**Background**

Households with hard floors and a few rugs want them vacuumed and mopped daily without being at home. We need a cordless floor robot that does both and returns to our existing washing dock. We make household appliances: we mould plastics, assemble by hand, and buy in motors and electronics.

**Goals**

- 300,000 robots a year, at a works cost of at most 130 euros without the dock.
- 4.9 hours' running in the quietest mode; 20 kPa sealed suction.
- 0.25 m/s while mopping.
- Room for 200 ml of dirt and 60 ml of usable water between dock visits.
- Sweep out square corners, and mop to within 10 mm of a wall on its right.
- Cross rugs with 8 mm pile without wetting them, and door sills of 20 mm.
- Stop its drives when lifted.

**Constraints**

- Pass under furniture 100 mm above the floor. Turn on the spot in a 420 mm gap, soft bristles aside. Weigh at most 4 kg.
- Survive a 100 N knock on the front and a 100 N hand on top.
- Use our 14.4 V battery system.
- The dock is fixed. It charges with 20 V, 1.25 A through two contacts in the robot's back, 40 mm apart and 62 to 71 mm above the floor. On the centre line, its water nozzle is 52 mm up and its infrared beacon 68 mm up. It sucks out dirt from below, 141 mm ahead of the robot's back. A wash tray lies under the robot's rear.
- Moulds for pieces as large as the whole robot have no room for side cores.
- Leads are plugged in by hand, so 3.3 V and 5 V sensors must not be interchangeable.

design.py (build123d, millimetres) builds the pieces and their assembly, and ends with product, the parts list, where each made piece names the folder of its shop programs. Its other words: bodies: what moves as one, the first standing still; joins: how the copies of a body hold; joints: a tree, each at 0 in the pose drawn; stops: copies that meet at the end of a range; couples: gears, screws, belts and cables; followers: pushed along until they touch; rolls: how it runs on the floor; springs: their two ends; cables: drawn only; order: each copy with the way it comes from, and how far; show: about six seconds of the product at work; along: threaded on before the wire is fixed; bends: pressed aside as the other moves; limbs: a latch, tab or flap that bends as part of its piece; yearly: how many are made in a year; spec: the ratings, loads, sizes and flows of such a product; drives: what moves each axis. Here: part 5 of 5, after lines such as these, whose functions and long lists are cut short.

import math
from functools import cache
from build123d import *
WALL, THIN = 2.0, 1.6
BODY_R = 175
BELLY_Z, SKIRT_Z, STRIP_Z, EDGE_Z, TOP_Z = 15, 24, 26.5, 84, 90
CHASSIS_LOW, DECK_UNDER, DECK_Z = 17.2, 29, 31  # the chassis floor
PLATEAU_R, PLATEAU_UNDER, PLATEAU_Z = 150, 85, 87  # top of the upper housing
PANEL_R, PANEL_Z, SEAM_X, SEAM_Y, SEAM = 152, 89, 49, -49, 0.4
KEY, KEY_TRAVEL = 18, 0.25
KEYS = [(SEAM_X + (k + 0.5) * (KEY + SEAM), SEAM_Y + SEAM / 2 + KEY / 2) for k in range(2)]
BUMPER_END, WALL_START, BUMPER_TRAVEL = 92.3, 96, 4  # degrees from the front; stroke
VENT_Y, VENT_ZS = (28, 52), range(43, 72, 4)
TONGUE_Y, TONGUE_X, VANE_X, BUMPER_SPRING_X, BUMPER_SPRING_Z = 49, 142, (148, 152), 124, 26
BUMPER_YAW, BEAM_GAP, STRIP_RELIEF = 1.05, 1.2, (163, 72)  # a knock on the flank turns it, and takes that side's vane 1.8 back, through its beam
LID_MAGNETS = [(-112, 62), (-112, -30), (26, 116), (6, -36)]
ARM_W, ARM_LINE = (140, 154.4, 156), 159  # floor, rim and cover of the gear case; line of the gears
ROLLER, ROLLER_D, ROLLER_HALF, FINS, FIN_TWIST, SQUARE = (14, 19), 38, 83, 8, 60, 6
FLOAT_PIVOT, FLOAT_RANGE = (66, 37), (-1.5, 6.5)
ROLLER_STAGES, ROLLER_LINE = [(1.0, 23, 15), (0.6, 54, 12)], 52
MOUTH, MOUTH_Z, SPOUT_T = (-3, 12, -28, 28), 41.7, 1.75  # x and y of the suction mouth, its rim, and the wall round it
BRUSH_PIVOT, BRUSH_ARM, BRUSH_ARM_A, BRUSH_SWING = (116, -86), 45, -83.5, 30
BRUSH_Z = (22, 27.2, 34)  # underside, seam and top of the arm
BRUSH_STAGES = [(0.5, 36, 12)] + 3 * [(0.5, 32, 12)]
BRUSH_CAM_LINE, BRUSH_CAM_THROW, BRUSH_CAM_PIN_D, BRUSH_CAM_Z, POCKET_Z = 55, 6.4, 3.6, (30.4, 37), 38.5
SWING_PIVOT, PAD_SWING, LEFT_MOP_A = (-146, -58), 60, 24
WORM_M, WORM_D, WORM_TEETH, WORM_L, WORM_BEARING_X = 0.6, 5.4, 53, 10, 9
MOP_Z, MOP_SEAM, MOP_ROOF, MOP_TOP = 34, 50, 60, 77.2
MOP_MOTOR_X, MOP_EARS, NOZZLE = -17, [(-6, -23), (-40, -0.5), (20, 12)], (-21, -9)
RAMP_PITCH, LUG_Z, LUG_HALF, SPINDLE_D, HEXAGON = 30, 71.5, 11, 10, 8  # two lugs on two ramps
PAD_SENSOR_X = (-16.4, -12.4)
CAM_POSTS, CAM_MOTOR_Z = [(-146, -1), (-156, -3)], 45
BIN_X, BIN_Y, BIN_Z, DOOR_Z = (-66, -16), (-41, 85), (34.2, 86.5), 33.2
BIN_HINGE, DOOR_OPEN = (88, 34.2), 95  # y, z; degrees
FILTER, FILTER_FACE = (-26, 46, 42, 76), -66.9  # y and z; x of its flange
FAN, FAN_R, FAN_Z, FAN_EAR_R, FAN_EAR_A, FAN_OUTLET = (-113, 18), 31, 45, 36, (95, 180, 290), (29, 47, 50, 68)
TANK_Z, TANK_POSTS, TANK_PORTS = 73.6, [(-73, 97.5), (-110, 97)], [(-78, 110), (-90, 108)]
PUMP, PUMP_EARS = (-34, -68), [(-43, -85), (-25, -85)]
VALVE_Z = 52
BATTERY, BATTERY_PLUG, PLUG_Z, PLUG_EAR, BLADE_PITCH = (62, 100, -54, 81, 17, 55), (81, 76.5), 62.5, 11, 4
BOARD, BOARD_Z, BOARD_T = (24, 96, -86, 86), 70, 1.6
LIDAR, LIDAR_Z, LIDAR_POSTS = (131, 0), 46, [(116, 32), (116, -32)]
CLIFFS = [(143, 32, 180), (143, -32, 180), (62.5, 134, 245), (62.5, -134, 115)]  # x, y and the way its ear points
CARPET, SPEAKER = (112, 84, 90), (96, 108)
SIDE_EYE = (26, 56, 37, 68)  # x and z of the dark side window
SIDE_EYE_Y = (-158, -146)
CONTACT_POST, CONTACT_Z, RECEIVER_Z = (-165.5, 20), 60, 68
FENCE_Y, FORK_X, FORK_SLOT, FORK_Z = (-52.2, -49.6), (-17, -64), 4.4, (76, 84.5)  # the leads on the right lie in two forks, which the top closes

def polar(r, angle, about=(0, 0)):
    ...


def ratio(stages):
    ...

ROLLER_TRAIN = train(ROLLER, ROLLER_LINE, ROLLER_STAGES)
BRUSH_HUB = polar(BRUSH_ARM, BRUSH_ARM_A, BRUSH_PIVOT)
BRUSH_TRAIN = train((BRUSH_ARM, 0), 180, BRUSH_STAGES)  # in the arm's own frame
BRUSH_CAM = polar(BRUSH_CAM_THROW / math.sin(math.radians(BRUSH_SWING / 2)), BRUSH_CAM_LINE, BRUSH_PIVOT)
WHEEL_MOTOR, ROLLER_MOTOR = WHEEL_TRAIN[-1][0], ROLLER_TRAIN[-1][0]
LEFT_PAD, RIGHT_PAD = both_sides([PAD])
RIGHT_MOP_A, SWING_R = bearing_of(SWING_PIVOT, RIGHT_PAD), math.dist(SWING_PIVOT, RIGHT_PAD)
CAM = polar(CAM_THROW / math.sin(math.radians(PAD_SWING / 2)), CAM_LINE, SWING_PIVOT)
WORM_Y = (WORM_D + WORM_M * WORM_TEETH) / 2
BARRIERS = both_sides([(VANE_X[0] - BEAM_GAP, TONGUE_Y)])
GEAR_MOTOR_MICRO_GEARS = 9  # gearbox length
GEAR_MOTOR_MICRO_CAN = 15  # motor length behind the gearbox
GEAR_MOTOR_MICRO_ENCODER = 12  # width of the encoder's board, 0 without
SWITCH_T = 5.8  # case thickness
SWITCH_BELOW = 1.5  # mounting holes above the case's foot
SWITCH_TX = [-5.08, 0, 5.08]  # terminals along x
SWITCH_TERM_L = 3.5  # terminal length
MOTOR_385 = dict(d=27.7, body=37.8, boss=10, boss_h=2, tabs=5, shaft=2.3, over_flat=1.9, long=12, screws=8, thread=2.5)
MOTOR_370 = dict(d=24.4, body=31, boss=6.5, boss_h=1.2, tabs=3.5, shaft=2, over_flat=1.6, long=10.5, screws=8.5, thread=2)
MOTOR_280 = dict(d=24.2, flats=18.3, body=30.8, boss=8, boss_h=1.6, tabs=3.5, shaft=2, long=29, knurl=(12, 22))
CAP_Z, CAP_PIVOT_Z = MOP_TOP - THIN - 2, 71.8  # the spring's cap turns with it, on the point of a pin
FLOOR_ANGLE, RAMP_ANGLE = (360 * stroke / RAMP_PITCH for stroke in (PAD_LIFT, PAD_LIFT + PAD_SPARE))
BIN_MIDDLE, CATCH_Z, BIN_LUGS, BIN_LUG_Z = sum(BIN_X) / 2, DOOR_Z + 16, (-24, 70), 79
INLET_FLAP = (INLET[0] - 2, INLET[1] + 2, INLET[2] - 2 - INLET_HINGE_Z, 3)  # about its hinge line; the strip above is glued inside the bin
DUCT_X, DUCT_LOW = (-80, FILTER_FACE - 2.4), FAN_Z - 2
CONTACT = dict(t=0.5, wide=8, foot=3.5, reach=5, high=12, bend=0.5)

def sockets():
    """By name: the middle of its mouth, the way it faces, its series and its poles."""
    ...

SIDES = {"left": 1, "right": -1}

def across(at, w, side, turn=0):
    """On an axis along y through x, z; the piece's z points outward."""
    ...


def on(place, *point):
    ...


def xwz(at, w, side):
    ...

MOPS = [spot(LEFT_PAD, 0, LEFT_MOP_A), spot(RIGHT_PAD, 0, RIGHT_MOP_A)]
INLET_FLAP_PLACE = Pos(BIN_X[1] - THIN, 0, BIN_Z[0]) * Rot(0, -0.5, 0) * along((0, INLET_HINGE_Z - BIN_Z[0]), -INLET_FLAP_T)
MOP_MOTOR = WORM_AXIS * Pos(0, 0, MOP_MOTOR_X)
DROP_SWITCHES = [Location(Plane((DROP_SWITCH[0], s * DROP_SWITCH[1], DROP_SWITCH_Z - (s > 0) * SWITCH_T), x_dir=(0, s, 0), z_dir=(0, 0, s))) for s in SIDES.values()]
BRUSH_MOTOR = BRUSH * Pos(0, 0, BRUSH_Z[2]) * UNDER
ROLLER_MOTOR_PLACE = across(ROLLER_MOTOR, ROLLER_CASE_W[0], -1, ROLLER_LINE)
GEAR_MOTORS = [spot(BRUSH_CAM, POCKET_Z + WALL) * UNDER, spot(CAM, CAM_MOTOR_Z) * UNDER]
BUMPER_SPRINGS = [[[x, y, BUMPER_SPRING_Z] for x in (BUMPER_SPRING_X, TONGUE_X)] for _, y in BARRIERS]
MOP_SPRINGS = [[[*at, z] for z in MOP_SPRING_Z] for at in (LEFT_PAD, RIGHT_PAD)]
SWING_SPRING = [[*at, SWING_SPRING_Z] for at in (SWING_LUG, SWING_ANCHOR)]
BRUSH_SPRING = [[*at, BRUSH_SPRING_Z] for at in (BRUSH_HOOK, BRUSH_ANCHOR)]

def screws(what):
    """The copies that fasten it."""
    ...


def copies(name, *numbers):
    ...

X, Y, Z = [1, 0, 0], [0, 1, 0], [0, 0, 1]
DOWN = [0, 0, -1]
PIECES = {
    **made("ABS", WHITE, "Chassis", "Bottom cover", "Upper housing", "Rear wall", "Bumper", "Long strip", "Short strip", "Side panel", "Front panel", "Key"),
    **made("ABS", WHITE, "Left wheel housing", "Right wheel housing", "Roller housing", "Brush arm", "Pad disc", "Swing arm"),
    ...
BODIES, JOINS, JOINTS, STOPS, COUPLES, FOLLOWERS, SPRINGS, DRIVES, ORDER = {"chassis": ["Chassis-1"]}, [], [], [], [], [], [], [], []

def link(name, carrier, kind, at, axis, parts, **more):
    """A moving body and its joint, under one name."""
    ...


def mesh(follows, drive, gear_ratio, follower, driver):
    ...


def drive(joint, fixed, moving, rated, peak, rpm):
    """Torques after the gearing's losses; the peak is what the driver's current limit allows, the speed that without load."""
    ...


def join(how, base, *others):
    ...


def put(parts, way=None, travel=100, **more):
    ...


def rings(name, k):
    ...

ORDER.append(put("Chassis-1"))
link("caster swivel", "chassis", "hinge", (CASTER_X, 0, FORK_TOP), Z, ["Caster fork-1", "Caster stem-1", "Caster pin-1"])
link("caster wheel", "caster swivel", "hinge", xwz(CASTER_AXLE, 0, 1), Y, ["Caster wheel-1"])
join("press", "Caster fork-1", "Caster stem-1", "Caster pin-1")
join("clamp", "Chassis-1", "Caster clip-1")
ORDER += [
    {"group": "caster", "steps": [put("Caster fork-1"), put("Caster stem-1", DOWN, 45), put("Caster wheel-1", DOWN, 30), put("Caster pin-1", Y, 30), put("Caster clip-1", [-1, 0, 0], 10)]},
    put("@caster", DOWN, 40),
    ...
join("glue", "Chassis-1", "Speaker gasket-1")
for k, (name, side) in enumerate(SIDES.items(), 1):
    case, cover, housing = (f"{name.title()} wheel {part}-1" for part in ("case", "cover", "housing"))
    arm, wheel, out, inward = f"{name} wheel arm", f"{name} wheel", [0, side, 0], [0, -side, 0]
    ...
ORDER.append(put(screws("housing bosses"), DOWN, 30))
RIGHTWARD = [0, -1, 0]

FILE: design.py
link("roller float", "chassis", "hinge", xwz(FLOAT_PIVOT, 0, 1), Y, [
    "Roller housing-1", "Roller gear case-1", "Roller gear cover-1", "Roller motor-1", "Idler pin-1", "Roller cap-1", "Roller bearing outer ring-1",
    "Roller guard-1", "Squeegee-1", *screws("roller case"), *screws("roller cover"), *screws("roller motor")], range=list(FLOAT_RANGE), holds_by="load", lifted=True)  # it rides on the guard's skids
link("roller", "roller float", "hinge", xwz(ROLLER, 0, 1), Y, ["Roller core-1", "Roller sleeve-1", "Roller plug-1", "Roller bearing inner ring-1", "Roller gear-1"])
link("roller idler", "roller float", "hinge", xwz(ROLLER_TRAIN[1][0], 92, -1), Y, ["Roller idler-1"])
link("roller rotor", "roller float", "hinge", xwz(ROLLER_MOTOR, 90, -1), Y, ["Roller motor shaft-1", "Motor pinion-3"])
mesh("roller idler", "roller", -ratio(ROLLER_STAGES[:1]), "Roller idler-1", "Roller gear-1")
mesh("roller rotor", "roller idler", -ratio(ROLLER_STAGES[1:]), "Motor pinion-3", "Roller idler-1")
STOPS += [{"joint": "roller float", "at": end, "between": [piece, "Chassis-1"]} for end, piece in zip(FLOAT_RANGE, ("Roller housing-1", "Roller guard-1"))]
drive("roller", "Roller motor-1", "Roller motor shaft-1", 0.045, 0.14, 9500 / ratio(ROLLER_STAGES))
join("glue", "Inlet duct-1", "Bellows-1", "Inlet gasket-1")  # the bellows' foot is glued to the floating spout in the same way
join("glue", "Roller guard-1", "Squeegee-1")
join("snap", "Roller housing-1", "Roller guard-1")
join("press", "Roller motor shaft-1", "Motor pinion-3")
join("overmould", "Roller core-1", "Roller sleeve-1")
join("press", "Roller core-1", "Roller plug-1")
join("press", "Roller plug-1", "Roller bearing inner ring-1")
join("press", "Roller cap-1", "Roller bearing outer ring-1")
ORDER += [
    {"group": "roller motor", "steps": [put(["Roller motor-1", "Roller motor shaft-1"]), put("Motor pinion-3", RIGHTWARD, 20)]},
    {"group": "roller gearbox", "steps": [
        put("Roller gear case-1"), put("Idler pin-1", RIGHTWARD, 20), put("@roller motor", Y, 30), put(screws("roller motor"), RIGHTWARD, 20), put("Roller gear-1", RIGHTWARD, 25),
        put("Roller idler-1", RIGHTWARD, 20), put("Roller gear cover-1", RIGHTWARD, 20), put(screws("roller cover"), RIGHTWARD, 20)]},
    {"group": "roller module", "steps": [put("Roller housing-1"), put("@roller gearbox", RIGHTWARD, 60), put(screws("roller case"), RIGHTWARD, 25)]},
    put("@roller module", Z), put("Float pin-1", path=[[0, 17, 0], [0, 0, 80]]), put("Float pin-2", path=[[0, -17, 0], [0, 0, 80]]), put(screws("keepers"), Z),
    {"group": "inlet duct", "steps": [put("Inlet duct-1"), put("Bellows-1", DOWN, 15), put("Inlet gasket-1", [-1, 0, 0], 10)]}, put("@inlet duct", Z), put(screws("inlet duct"), Z),
]

# side brush
link("brush swing", "chassis", "hinge", (*BRUSH_PIVOT, POCKET_Z), Z, [
    "Brush arm-1", "Brush arm cover-1", "Brush motor-1", *copies("Brush pin", 1, 2, 3), "Swing washer-2", *screws("brush keeper"), *screws("brush arm"), *screws("brush motor")], range=[-BRUSH_SWING, 0])
link("brush cam", "chassis", "hinge", (*BRUSH_CAM, POCKET_Z), Z, ["Swing motor shaft-1", "Brush cam-1"], range=[0, 180 - BRUSH_SWING])
link("side brush", "brush swing", "hinge", (*BRUSH_HUB, BRUSH_Z[1]), Z, ["Brush gear-1", "Side brush-1", *copies("Tuft", 1, 2, 3), *screws("brush")])
driver, driver_gear = "side brush", "Brush gear-1"
for k, ((at, _), (_, big, little)) in enumerate(zip(BRUSH_TRAIN[1:], BRUSH_STAGES), 1):
    title, parts = (f"brush idler {k}", [f"Brush idler-{k}"]) if k < len(BRUSH_STAGES) else ("brush rotor", ["Brush pinion-1", "Brush motor shaft-1"])
    link(title, "brush swing", "hinge", (*polar(at[0], BRUSH_ARM_A, BRUSH_PIVOT), BRUSH_Z[1]), Z, parts)
    mesh(title, driver, -big / little, parts[0], driver_gear)
    driver, driver_gear = title, parts[0]
FOLLOWERS.append({"joint": "brush swing", "between": ["Brush arm-1", "Brush cam-1"], "toward": 1})  # the spring swings it out and the cam draws it in, so a knock only parts the two
SPRINGS.append({"copy": "Brush spring-1", "from": ["brush swing", BRUSH_SPRING[0]], "to": ["chassis", BRUSH_SPRING[1]]})  # its loops go round the barbed hooks
STOPS.append({"joint": "brush swing", "at": -BRUSH_SWING, "between": ["Brush arm-1", "Chassis-1"]})
drive("side brush", "Brush motor-1", "Brush motor shaft-1", 0.075, 0.1, 11000 / ratio(BRUSH_STAGES))
drive("brush cam", "Swing motor-1", "Swing motor shaft-1", 0.09, 0.16, 30)
join("press", "Brush motor shaft-1", "Brush pinion-1")
join("press", "Swing motor shaft-1", "Brush cam-1")
JOINS += [["Side brush-1", tuft, "overmould"] for tuft in copies("Tuft", 1, 2, 3)]
ORDER += [
    put(["Swing motor-1", "Swing motor shaft-1"], Z), put(screws("brush swing motor"), DOWN, 40), put("Brush cam-1", DOWN, 40),
    {"group": "brush motor", "steps": [put("Brush arm-1"), put(["Brush motor-1", "Brush motor shaft-1"], Z, 30), put(screws("brush motor"), DOWN, 20), put("Brush pinion-1", DOWN, 20)]},
    {"group": "brush arm", "steps": [
        put("Brush arm cover-1"), put(copies("Brush pin", 1, 2, 3), Z, 20), put("Brush idler-3", Z, 20), put("Brush idler-2", Z, 20), put("Brush idler-1", Z, 20), put("Brush gear-1", Z, 25),
        put("@brush motor", Z, 20), put(screws("brush arm"), DOWN, 20)]},
    put("@brush arm", DOWN, 70), put("Swing washer-2", Z), put(screws("brush keeper"), Z), put("Brush spring-1", Z),
]

# fan duct, pad swing and mop drives
join("weld", "Chassis-1", "Fan duct-1")
join("glue", "Fan duct-1", "Bin gasket-1", "Fan mount-1")
link("pad swing", "chassis", "hinge", (*SWING_PIVOT, DECK_Z + 10), Z, ["Swing arm-1"], range=[-PAD_SWING, 0], after={"right pad lift": -FLOOR_ANGLE})
link("swing cam", "chassis", "hinge", (*CAM, CAM_MOTOR_Z), Z, ["Cam motor shaft-1", "Swing cam-1"], range=[0, 180 - PAD_SWING], after={"right pad lift": -FLOOR_ANGLE})
FOLLOWERS.append({"joint": "pad swing", "between": ["Swing arm-1", "Swing cam-1"], "toward": -1})
SPRINGS.append({"copy": "Swing spring-1", "from": ["pad swing", SWING_SPRING[0]], "to": ["chassis", SWING_SPRING[1]]})  # its loops go round the barbed hooks
drive("swing cam", "Cam motor-1", "Cam motor shaft-1", 0.18, 0.24, 15)
join("press", "Cam motor shaft-1", "Swing cam-1")
ORDER += [
    {"group": "fan duct", "steps": [put("Fan duct-1"), put("Bin gasket-1", X, 10), put("Fan mount-1", Z, 40)]}, put("@fan duct", Z),
    put("Swing arm-1", Z), put("Swing washer-1", Z), put(screws("swing"), Z), put("Swing spring-1", Z),
    {"group": "cam drive", "steps": [put("Cam bracket-1"), put(["Cam motor-1", "Cam motor shaft-1"], Z, 20), put(screws("cam motor"), DOWN, 15), put("Swing cam-1", DOWN, 20)]},
    put("@cam drive", Z), put(screws("cam"), Z),
]
for k, (name, side) in enumerate(SIDES.items(), 1):
    carrier, at, spin, lift = ("chassis", "pad swing")[k - 1], (LEFT_PAD, RIGHT_PAD)[k - 1], f"{name} pad", f"{name} pad lift"
    base, cover, can_, shaft, worm, spindle, plate = (f"{piece}-{k}" for piece in ("Mop base", "Mop cover", "Mop motor", "Mop motor shaft", "Worm", "Spindle", "Pad disc"))
    sleeve, lower, upper = f"{name.title()} lift sleeve-1", rings("Mop bearing", 2 * k - 1), rings("Mop bearing", 2 * k)
    wiper, brake, cap, hooks, tip = f"Wiper-{k}", f"Wrap spring-{k}", f"Spring cap-{k}", f"Hook sheet-{k}", rings("Worm bearing", k)
    layers = backing, fringe, sponge, pile = [f"Pad {layer}-{k}" for layer in ("backing", "fringe", "sponge", "pile")]
    magnet, keeper = copies("Magnet", 2 * len(LID_MAGNETS) + k, 2 * len(LID_MAGNETS) + 2 + k)
    worm_way = [*polar(1, (LEFT_MOP_A, RIGHT_MOP_A)[k - 1]), 0]
    BODIES[carrier] += [base, cover, can_, lower[1], upper[1], tip[1], wiper, brake, f"Pad sensor-{k}", *screws(f"{name} mop")]
    link(spin, carrier, "hinge", (*at, MOP_SEAM), Z, [sleeve, lower[0], upper[0]])
    # Run forward, the sleeve lets the lugs down their ramps until the floor bears the pad, and then drives them; run backward, the wrap spring holds the spindle, which is screwed up again.
    # The lugs only lie on the ramps, so they leave them when the floor stops the pad before the end of the range
    link(lift, spin, "screw", (*at, LUG_Z), Z, [spindle, magnet, keeper, plate, hooks, *layers], pitch=-side * RAMP_PITCH, range=sorted([0, side * RAMP_ANGLE]),
         holds_by=[brake, spindle], lifted=True)
    link(f"{name} spring cap", carrier, "hinge", (*at, CAP_Z), Z, [cap])
    link(f"{name} pad rotor", carrier, "hinge", on(MOPS[k - 1], 0, WORM_Y, MOP_SEAM), worm_way, [shaft, worm, tip[0]])
    mesh(f"{name} pad rotor", spin, WORM_TEETH, worm, sleeve)
    STOPS += [{"joint": lift, "at": end, "between": [spindle, sleeve]} for end in (0, side * RAMP_ANGLE)]
    SPRINGS.append({"copy": f"Mop spring-{k}", "from": [lift, MOP_SPRINGS[k - 1][0]], "to": [f"{name} spring cap", MOP_SPRINGS[k - 1][1]]})
    drive(spin, can_, shaft, 0.12, 0.39, 9500 / WORM_TEETH)  # the greased worm passes half of the motor's power
    join("press", shaft, worm, tip[0])
    join("press", sleeve, lower[0], upper[0])
    join("press", base, lower[1])
    join("press", cover, upper[1])
    join("glue", base, wiper)
    join("linked", base, brake)
    join("press", spindle, magnet)
    join("glue", plate, keeper, hooks)
    join("magnet", magnet, keeper)
    join("glue", cover, f"Pad sensor-{k}")
    join("linked", hooks, backing)  # the hooks catch in the backing's loops, and the cloth peels off for washing
    join("glue", backing, sponge)
    join("sew", fringe, backing, pile)
    ORDER += [
        {"group": f"{name} worm drive", "steps": [put([can_, shaft]), put(worm, worm_way, 25), put(tip, worm_way, 20)]},
        {"group": f"{name} spindle", "steps": [put(spindle), put(magnet, DOWN, 10)]},
        {"group": f"{name} mop drive", "steps": [
            put(base), put(wiper, Z, 25), put(brake, Z, 25), put(lower, Z, 25), put(sleeve, Z, 25), put(upper, Z, 25), put(f"@{name} worm drive", Z, 40),
            put(f"@{name} spindle", Z, 60), put(f"Mop spring-{k}", Z, 50), put(cap, Z, 10), put(cover, Z, 35), put(f"Pad sensor-{k}", Z, 20)]},
        put(f"@{name} mop drive", Z), put(screws(f"{name} mop"), Z),
        {"group": f"{name} cloth", "steps": [put(backing), *(put(layer, DOWN, 10) for layer in layers[1:])]},
        {"group": spin, "steps": [put(plate), put(keeper, Z, 15), put(hooks, DOWN, 10), put(f"@{name} cloth", DOWN, 10)]},
    ]

# fan, water, sensors and board
link("fan", "chassis", "hinge", (*FAN, FAN_Z + 22), Z, ["Impeller-1"])
link("lidar", "chassis", "hinge", (*LIDAR, LIDAR_Z + 10), Z, ["Lidar head-1"])
drive("fan", "Fan-1", "Impeller-1", 0.012, 0.02, 72000)  # sealed, it runs nearly unloaded and draws its 20 kPa; with the inlet open it gives its rated torque at 45000 rpm
drive("lidar", "Lidar base-1", "Lidar head-1", 0.002, 0.005, 360)
for k, (name, at) in enumerate(zip(("power key", "home key"), KEYS), 1):
    link(name, "chassis", "slide", (*at, PLATEAU_Z), Z, [f"Key-{k}", f"Key switch plunger-{k}"], range=[-KEY_TRAVEL, 0])
join("press", "Fan-1", "Exhaust-1")
join("weld", "Tank lid-1", "Tank-1", "Elbow-1", "Elbow-2")
join("glue", "Chassis-1", "Front window-1", "Side window-1", "Side sensor-1")
join("solder", "Main board-1", "Key switch-1", "Key switch-2")
ORDER += [
    {"group": "fan", "steps": [put(["Fan-1", "Impeller-1"]), put("Exhaust-1", [-1, 0, 0], 15)]}, put("@fan", Z), put(screws("fan"), Z),
    {"group": "tank", "steps": [put("Tank-1"), put("Tank lid-1", Z, 50), put(copies("Elbow", 1, 2), Z, 15)]}, put("@tank", Z), put(screws("tank"), Z),
    put("Pump-1", Z), put(screws("pump"), Z), put(copies("Contact", 1, 2), Z), put(screws("contacts"), Z), put("Battery plug-1", Z), put(screws("battery plug"), Z),
    put(["Lidar base-1", "Lidar head-1"], Z), put(screws("lidar"), Z), put("Front window-1", X, 20), put("Side sensor-1", RIGHTWARD, 30), put("Side window-1", RIGHTWARD, 30),
    {"group": "board", "steps": [put("Main board-1"), *(put([f"Key switch-{k}", f"Key switch plunger-{k}"], Z, 10) for k in (1, 2))]}, put("@board", Z), put(screws("board"), Z),
]

# shell, bumper and what the user takes out
LID_SET = copies("Magnet", *range(1, len(LID_MAGNETS) + 1))
LID_SEATS = copies("Magnet", *range(len(LID_MAGNETS) + 1, 2 * len(LID_MAGNETS) + 1))
link("bumper", "chassis", "turn-slide", (sum(VANE_X) / 2, 0, STRIP_Z), X, ["Bumper-1", "Long strip-1", "Short strip-1", *screws("strips")], about=Z,
     range={"slide": [-BUMPER_TRAVEL, 0], "turn": [-BUMPER_YAW, BUMPER_YAW]}, after={"bumper.slide": -1})  # it rocks about either vane until its end meets a side stop of the deck
link("lid", "chassis", "slide", (0, 0, PLATEAU_Z), Z, ["Lid-1", *LID_SET], range=[0, 280], loose=True)  # four pairs of magnets hold it down
link("bin", "chassis", "slide", (BIN_MIDDLE, sum(BIN_Y) / 2, DECK_Z), Z, ["Bin-1", "Filter-1", "Inlet flap-1", "Bin pin-1"], range=[0, 200], comes_out=True)
link("bin door", "bin", "hinge", (BIN_MIDDLE, *BIN_HINGE), X, ["Bin door-1", "Door seal-1", "Emptying flap-1"], range=[0, DOOR_OPEN], after={"bin": 200, "bin latch": 5}, holds_by=["Bin door-1", "Bin-1"])
STOPS.append({"joint": "bin door", "at": DOOR_OPEN, "between": ["Bin door-1", "Bin-1"]})
STOPS += [{"joint": "bumper.slide", "at": end, "between": ["Long strip-1", "Chassis-1"]} for end in (0, -BUMPER_TRAVEL)]
SPRINGS += [{"copy": f"Bumper spring-{k}", "from": ["chassis", a], "to": ["bumper", b]} for k, (a, b) in enumerate(BUMPER_SPRINGS, 1)]
join("glue", "Rear wall-1", "Refill valve-1", "Dock receiver-1")
join("glue", "Upper housing-1", "Light guide-1")
join("glue", "Upper housing-1", *LID_SEATS)
join("glue", "Lid-1", *LID_SET)
join("snap", "Upper housing-1", "Side panel-1", "Front panel-1")
join("snap", "Bin-1", "Filter-1")
join("glue", "Bin-1", "Bin pin-1", "Inlet flap-1")
join("glue", "Bin door-1", "Door seal-1")
join("glue", "Bin door-1", "Emptying flap-1")  # along one edge only: the robot's suction shuts it, the dock's bends it open
ORDER += [
    put("Rear wall-1", Z), put(screws("columns"), DOWN, 30), put(["Refill valve-1", "Dock receiver-1"], [-1, 0, 0], 25),
    {"group": "upper housing", "steps": [put("Upper housing-1"), put(LID_SEATS + ["Light guide-1"], Z, 20)]}, put("@upper housing", Z), put(screws("top") + screws("rear wall"), Z, 30),
    put("Bumper-1", X, 200), put(["Long strip-1", "Short strip-1"], DOWN, 40), put(screws("strips"), DOWN, 30), put(copies("Bumper spring", 1, 2) + ["Battery-1"], DOWN, 60),
    put("Bottom cover-1", DOWN, 40), put(screws("bottom"), DOWN, 40),
    {"group": "roller", "steps": [
        put("Roller core-1"), put("Roller sleeve-1", in_place="poured"), put("Roller plug-1", Y, 15), put(rings("Roller bearing", 1), Y, 15), put("Roller cap-1", Y, 15)]},  # the sleeve is injected
    put("@roller", path=[[0, 4.8, 0], [0, 0, -50]]), {"group": "guard", "steps": [put("Roller guard-1"), put("Squeegee-1", DOWN, 10)]}, put("@guard", DOWN, 25),
    {"group": "side brush", "steps": [put(copies("Tuft", 1, 2, 3)), put("Side brush-1", in_place="poured")]}, put("@side brush", DOWN, 25), put(screws("brush"), DOWN, 25),  # injected
    put("@left pad", DOWN, 35), put("@right pad", DOWN, 35),
    put("Key-1", Z, 20), put("Key-2", Z, 20), put(["Side panel-1", "Front panel-1"], Z, 20),
    {"group": "bin door", "steps": [put("Bin door-1"), put("Door seal-1", Z, 30), put("Emptying flap-1", DOWN, 10)]},
    {"group": "bin", "steps": [put("Bin-1"), put("Inlet flap-1", DOWN, 45), put("Filter-1", [-1, 0, 0], 20), put("@bin door", turn={"at": [BIN_MIDDLE, *BIN_HINGE], "axis": X, "angle": 30}, way=DOWN, travel=20), put("Bin pin-1", X, 45)]},
    put("@bin", Z), {"group": "lid", "steps": [put("Lid-1"), put(LID_SET, DOWN, 10)]}, put("@lid", Z, 20),
]


# ---------------------------------------------------------------- leads and water tubes
BEND = 3.6  # radius, in diameters
PAD_SENSOR_PLUG = (PAD_SENSOR_X[0], 2, MOP_ROOF + 9)
ENCODER_PLUG = (GEAR_MOTOR_MICRO_ENCODER / 2, 0, -GEAR_MOTOR_MICRO_GEARS - GEAR_MOTOR_MICRO_CAN - 2.5)


def terminal(size, side):
    return 8 * side, 0, -size["body"] - size["tabs"]


def drop_terminal(k, which):
    return on(DROP_SWITCHES[k], SWITCH_TX[which], -SWITCH_BELOW - SWITCH_TERM_L, SWITCH_T / 2)


def blade_tail(k):
    return BATTERY_PLUG[0] + k * BLADE_PITCH, BATTERY_PLUG[1] + 4.3, PLUG_Z - 3.5


def tail(k):
    """The rim of a wheel motor's encoder board."""
    return on(across(WHEEL_MOTOR, ARM_W[0] - MOTOR_385["body"] - 2.6, (1, -1)[k]), MOTOR_385["d"] / 2 - 2, 0, 0)


def barb(k):
    return TANK_PORTS[k][0], TANK_PORTS[k][1] - 8, TANK_Z + THIN + 5


def pump_port(k):
    return PUMP[0] - 18, PUMP[1] + 7 * k, DECK_Z + 40


def forks(out, up):
    """A lane through both forks, so far outside the fence and above it."""
    return [(x, FENCE_Y[0] - out, FORK_Z[0] + up) for x in (FORK_X[0] + 6, FORK_X[1] - 6)]


def cable(d, finish, points, moves=None, way=None):
    """It runs through its rounded corners; an end that moves with a body is reached by a free loop."""
    fixed = [Vector(p) for p in (points[:-1] if moves else points)]
    ways = [(b - a).normalized() for a, b in zip(fixed, fixed[1:])]
    through = [(fixed[0], ways[0])]
    for corner, a, b in zip(fixed[1:], ways, ways[1:]):
        half = math.radians(a.get_angle(b)) / 2
        leg, rise = BEND * d * math.tan(half), BEND * d * (1 / math.cos(half) - 1)
        through += [(corner - a * leg, a), (corner + (b - a).normalized() * rise, (a + b).normalized()), (corner + b * leg, b)]
    through = [["chassis", list(p), list(v)] for p, v in through + [(fixed[-1], ways[-1])]]
    return {"d": d, "finish": finish, "through": through + ([[moves, list(Vector(points[-1])), list(Vector(way).normalized())]] if moves else [])}


def plug(socket, beside=0):
    at, heading, series, _ = sockets()[socket]
    return *polar(beside, heading - 90, at), BOARD_Z + (6 if series == "VH" else 4)


def lead(socket, d, *points, beside=0, **loop):
    """Single wires stand beside the middle of their plug, red on one side and black on the other; a bundle has a black sheath."""
    return cable(d, "red plastic" if beside > 0 else "black plastic", [plug(socket, beside), *points], **loop)


def hose(*points, **loop):
    return cable(4, "clear", points, **loop)

# Rails: VBAT 14.4 V from the pack through a 10 A fuse, 9 A with every drive at its rated load; 5 V 2 A from a step-down converter; 3.3 V 1 A from a regulator; the dock gives 20 V 1.25 A to the charger.
# The power key or the dock starts the converter and the controller holds it on; off, the pack gives some 0.2 mA. The charger needs no controller, so the dock revives a flat pack.
# Each lead is named for its socket on the main board. Pack and fan have two power wires and a signal lead; a bundle holds all the cores of its unit.
# DRV8870 bridges on VBAT, pulsed down to 12 V: roller (limit 2.2 A), wheels and pads (1.5 A), side brush (0.33 A), brush swing and swing cam (0.15 A). None has a brake.
# The controller reads each shunt, and stops a motor that stays at its limit. The encoders of wheels, brush swing and swing cam take 5 V in their motor's lead.
# Fan: VBAT, 4.9 A, to its own driver, with speed command and tachometer. Pump: VBAT through a 0.5 A fuse and a MOSFET, 0.15 A. Speaker: amplifier on 5 V.
# On 5 V: lidar (serial, to the navigation computer); side sensor and carpet sensor (serial); barriers, pad sensors and dock receiver (digital). On 3.3 V: cliff sensors (analogue).
# There is no stop button: the controller turns all bridges off at the power key or either drop switch, and its watchdog does so if it hangs. Pull-downs keep bridges and fan off while it is reset or unpowered.
# What runs to the rear lies in the trough on the left or the forks on the right, so that the bin well comes down between them.
CABLES = [
    lead("battery", 2.2, (78, 95, 76), (85, 95, 59), blade_tail(1), beside=4),
    lead("battery", 2.2, (70, 95, 76), (77, 95, 59), blade_tail(-1), beside=-4),
    lead("battery", 1.2, (74, 94, 76), (81, 84, 59), blade_tail(0)),
    lead("fan", 1.8, (15, 69, 76), (-11, 105, 80), (-72, 99, 83), (-74, 80, 81), (-76, 71, 79), (-89, 29, 80), (*polar(21, 20, FAN), FAN_Z + 28), beside=6),
    lead("fan", 1.8, (12, 57, 76), (-15, 106, 83), (-73, 104, 81), (-74, 83, 78), (-83, 46, 67), (-88, 19, 74), (*polar(21, -20, FAN), FAN_Z + 28), beside=-6),
    lead("fan", 1.6, (14, 63, 76), (-17, 105, 78), (-64, 100, 77), (-76, 98, 84), (-78, 67, 76), (-83, 38, 74), (*polar(21, 0, FAN), FAN_Z + 28)),
    lead("left wheel", 3, (36, 95, 74), (5, 109, 59), tail(0), moves="left wheel arm", way=(-7, -4, -6)),
    lead("right wheel", 3, (36, -97, 74), (-4, -100, 69), (-8, -96, 67), tail(1), moves="right wheel arm", way=(-4, -9, -3)),
    lead("roller", 1.4, (20, -21, 74), (18, -23, 72), on(ROLLER_MOTOR_PLACE, *terminal(MOTOR_385, 1)), beside=1, moves="roller float", way=(6, -8, -1)),
    lead("roller", 1.4, (21, -23, 74), (17, -26, 71), on(ROLLER_MOTOR_PLACE, *terminal(MOTOR_385, -1)), beside=-1, moves="roller float", way=(3, -5, -8)),
    lead("side brush", 1.2, (84, -88, 74), on(BRUSH_MOTOR, *terminal(MOTOR_370, 1)), beside=1, moves="brush swing", way=(6, 1, -8)),
    lead("side brush", 1.2, (86, -88, 74), (87, -90, 74), on(BRUSH_MOTOR, *terminal(MOTOR_370, -1)), beside=-1, moves="brush swing", way=(-1, 9, -5)),
    lead("right pad", 1.3, (20, -44, 74), *forks(3.1, 3), (-124, -45, 76), on(MOPS[1] * MOP_MOTOR, *terminal(MOTOR_280, 1)), beside=1, moves="pad swing", way=(5, 0, -4)),
    lead("right pad", 1.3, (22, -46, 74), *forks(3.1, 4.8), (-102, -46, 77), (-117, -44, 77), on(MOPS[1] * MOP_MOTOR, *terminal(MOTOR_280, -1)), beside=-1, moves="pad swing", way=(7, 2, -6)),
    lead("right pad sensor", 1.6, (17, -34, 74), *forks(1.1, 4.8), (-136, -37, 77), (-138, -61, 75), on(MOPS[1], *PAD_SENSOR_PLUG), moves="pad swing", way=(6, 7, 0)),
    lead("left pad", 1.3, (10, 48, 72), (-16, 106, 69), (-33, 107, 78), (-79, 103, 77), (-77, 92, 77), (-132, 74, 69), (-145, 59, 63), on(MOPS[0] * MOP_MOTOR, *terminal(MOTOR_280, 1)), beside=1),
    lead("left pad", 1.3, (16, 46, 74), (-13, 104, 74), (-62, 104, 74), (-71, 94, 79), (-89, 87, 69), (-150, 70, 64), on(MOPS[0] * MOP_MOTOR, *terminal(MOTOR_280, -1)), beside=-1),
    lead("left pad sensor", 1.6, (19, 36, 74), (-19, 111, 76), (-73, 106, 83), (-75, 98, 81), (-78, 90, 77), (-104, 81, 72), on(MOPS[0], *PAD_SENSOR_PLUG)),
    lead("swing cam", 2.4, (22, -57, 74), *forks(2.1, 7), (-111, -21, 78), on(GEAR_MOTORS[1], *ENCODER_PLUG)),
    lead("brush swing", 2.4, (105, -66, 74), (135, -74, 73), on(GEAR_MOTORS[0], *ENCODER_PLUG)),
    lead("dock", 1.5, (18, 26, 74), (-8, -38, 77), *forks(1.1, 1.2), (-94, -27, 67), (-141, 0, 73), (CONTACT_POST[0] + CONTACT["foot"], CONTACT_POST[1] + 3, CONTACT_Z + 0.3), beside=2),
    lead("dock", 1.5, (18, 22, 74), (-1, -31, 74), *forks(3.1, 1.2), (-107, -48, 70), (-145, -32, 62), (CONTACT_POST[0] + CONTACT["foot"], -CONTACT_POST[1] - 3, CONTACT_Z + 0.3), beside=-2),
    lead("dock receiver", 1.6, (16, 12, 74), (6, -27, 75), *forks(1.1, 3), (-95, -45, 76), (-134, -23, 76), (8.1 - BODY_R, 0, RECEIVER_Z)),
    lead("pump", 1.2, (21, -68, 74), (*polar(12.5, 20, PUMP), DECK_Z + 5), beside=1),
    lead("pump", 1.2, (21, -70, 74), (-5, -67, 52), (*polar(12.5, -20, PUMP), DECK_Z + 5), beside=-1),
    lead("lidar", 2.4, (102, 24.6, 74), (*polar(28, 130, LIDAR), LIDAR_Z + 9)),
    lead("side sensor", 2.4, (60.6, -89, 74), (44, -142, 62), (sum(SIDE_EYE[:2]) / 2, SIDE_EYE_Y[1] + 0.2, SIDE_EYE[3] - 7)),
    lead("left drop", 0.9, (51, 90, 74), (-19, 122, 80), drop_terminal(0, 2), beside=0.6),
    lead("left drop", 0.9, (49, 90, 74), (-27, 112, 58), drop_terminal(0, 0), beside=-0.6),
    lead("right drop", 0.9, (49, -88, 74), (-19, -123, 80), drop_terminal(1, 2), beside=0.6),
    lead("right drop", 0.9, (51, -90, 74), (-23, -105, 64), drop_terminal(1, 0), beside=-0.6),
    lead("cliff 1", 1.8, (100, 37, 74), (*CLIFFS[0][:2], DECK_Z + THIN)),
    lead("cliff 2", 1.8, (100, -38, 74), (*CLIFFS[1][:2], DECK_Z + THIN)),
    lead("cliff 3", 1.8, (59, 90, 74), (*CLIFFS[2][:2], DECK_Z + THIN)),
    lead("cliff 4", 1.8, (73, -90, 74), (*CLIFFS[3][:2], DECK_Z + THIN)),
    lead("barrier 1", 1.6, (99, 49, 74), (120, 51, 58), (*BARRIERS[0], DECK_Z + 10)),
    lead("barrier 2", 1.6, (99, -50, 74), (122, -51, 56), (*BARRIERS[1], DECK_Z + 10)),
    lead("carpet", 1.8, (102, 72.6, 74), (*CARPET[:2], DECK_Z + THIN)),
    lead("speaker", 0.9, (88, 89, 74), (SPEAKER[0] + 1.5, SPEAKER[1] + 9, DECK_Z + 4.9), beside=0.6),
    lead("speaker", 0.9, (86, 89, 74), (SPEAKER[0] - 1.5, SPEAKER[1] + 9, DECK_Z + 4.9), beside=-0.6),
    hose((12.9 - BODY_R, 0, VALVE_Z), (-146, 0, 52), (-148, 15, 72), (-102, 82, 77), (-90, 91, 80), barb(1)),  # refill valve to tank
    hose(barb(0), (-78, 99, 80), (-90, 55, 81), (-97, -22, 81), (-76, -55, 72), (-70, -62, 71), pump_port(1)),  # tank to pump
    hose(pump_port(0), (-74, -68, 71), (-101, -15, 72), (-82, 22, 78), (-104, 52, 72), (-108, 53, 60), on(MOPS[0], *NOZZLE, MOP_Z + 9)),  # pump to left pad
    hose(pump_port(-1), (-76, -75, 71), (-68, -45, 53), (-109, -32, 73), (-153, -44, 72), (-142, -62, 70), on(MOPS[1], *NOZZLE, MOP_Z + 9), moves="pad swing", way=DOWN),  # pump to right pad
]
TURN, FLAP_OPEN = 360, 85


def pads(forward, lowered):
    """The sleeves run forward against each other, the left one clockwise from above."""
    return {joint: side * angle for name, side in SIDES.items() for joint, angle in ((f"{name} pad", -forward), (f"{name} pad lift", lowered))}


product = {
    "name": "Robot vacuum cleaner with two spinning mop pads",
    "yearly": 300000,
    "pieces": PIECES, "bodies": BODIES, "joins": JOINS, "joints": JOINTS, "stops": STOPS, "couples": COUPLES, "followers": FOLLOWERS,
    "springs": SPRINGS, "drives": DRIVES, "cables": CABLES, "order": ORDER,
    "limbs": [{"name": "bin latch", "of": "Bin door-1", "box": [[BIN_MIDDLE - 7, BIN_Y[0] - 3.2, DOOR_Z + 0.5], [BIN_MIDDLE + 7, BIN_Y[0], CATCH_Z + 6]],
               "at": [BIN_MIDDLE, BIN_Y[0] - 2.1, DOOR_Z + 0.5], "axis": X, "range": [0, 5]},
              {"name": "inlet flap", "of": "Inlet flap-1", "box": [[INLET_FLAP[0] - 1, INLET_FLAP[2] - 1, -1], [INLET_FLAP[1] + 1, 0, 1]],
               "at": list(INLET_FLAP_PLACE.position), "axis": Y, "range": [0, FLAP_OPEN]}],
    "bends": [["Bellows-1", "Roller housing-1"], ["Inlet gasket-1", "Bin-1"], ["Inlet gasket-1", "Bin door-1"], ["Bin gasket-1", "Filter-1"], ["Bin gasket-1", "Bin-1"], ["Door seal-1", "Bin-1"]],
    "rolls": {"along": X, "wheels": [["left wheel", "Tyre-1"], ["right wheel", "Tyre-2"], ["caster wheel", "Caster wheel-1"]]},
    "show": [
        {"move": {**pads(FLOOR_ANGLE, FLOOR_ANGLE), "lidar": TURN}, "seconds": 1},
        {"move": {"roll": 220, "side brush": 2 * TURN, "roller": 3 * TURN, **pads(FLOOR_ANGLE + TURN, FLOOR_ANGLE), "fan": 4 * TURN, "lidar": 3 * TURN}, "seconds": 1.6, "steady": True},
        {"move": {"roll": 440, "swing cam": 180 - PAD_SWING, "side brush": 4 * TURN, "roller": 6 * TURN, **pads(FLOOR_ANGLE + 2 * TURN, FLOOR_ANGLE), "fan": 8 * TURN, "lidar": 5 * TURN},
         "seconds": 1.6, "steady": True},
        {"move": {"bumper.slide": -BUMPER_TRAVEL, "brush cam": 180 - BRUSH_SWING, "swing cam": 0}, "seconds": 1.4},
        {"move": {"roll": 300, "bumper.slide": 0, "brush cam": 0, **pads(2 * TURN, 0)}, "seconds": 1},
    ],
    "spec": {
        "grams": 3500,
        "size": [None, None, TOP_Z], "volts": 14.4,
        "watts": 14, "run_hours": 4.9,  # in the quietest mode
        "loads": [  # a knock with the foot, and a hand that leans on it
            {"on": "Bumper-1", "newtons": 100, "way": [-1, 0, 0], "at": [BODY_R, 0, DECK_Z]}, {"on": "Lid-1", "newtons": 100, "way": DOWN, "at": [0, 0, PANEL_Z]},
        ],
        "flows": [  # up to the filter, and from it to the vents
            {"of": "air", "in": [sum(MOUTH[:2]) / 2, 0, MOUTH_Z + 3], "out": [BIN_MIDDLE, 0, sum(FILTER[2:]) / 2], "open": {"inlet flap": FLAP_OPEN}, "bore": 12},
            {"of": "air", "in": [sum(DUCT_X) / 2, FAN[1], sum(FILTER[2:]) / 2], "out": [-160, sum(VENT_Y) / 2, VENT_ZS[4]], "bore": 6},
        ],
    },
}
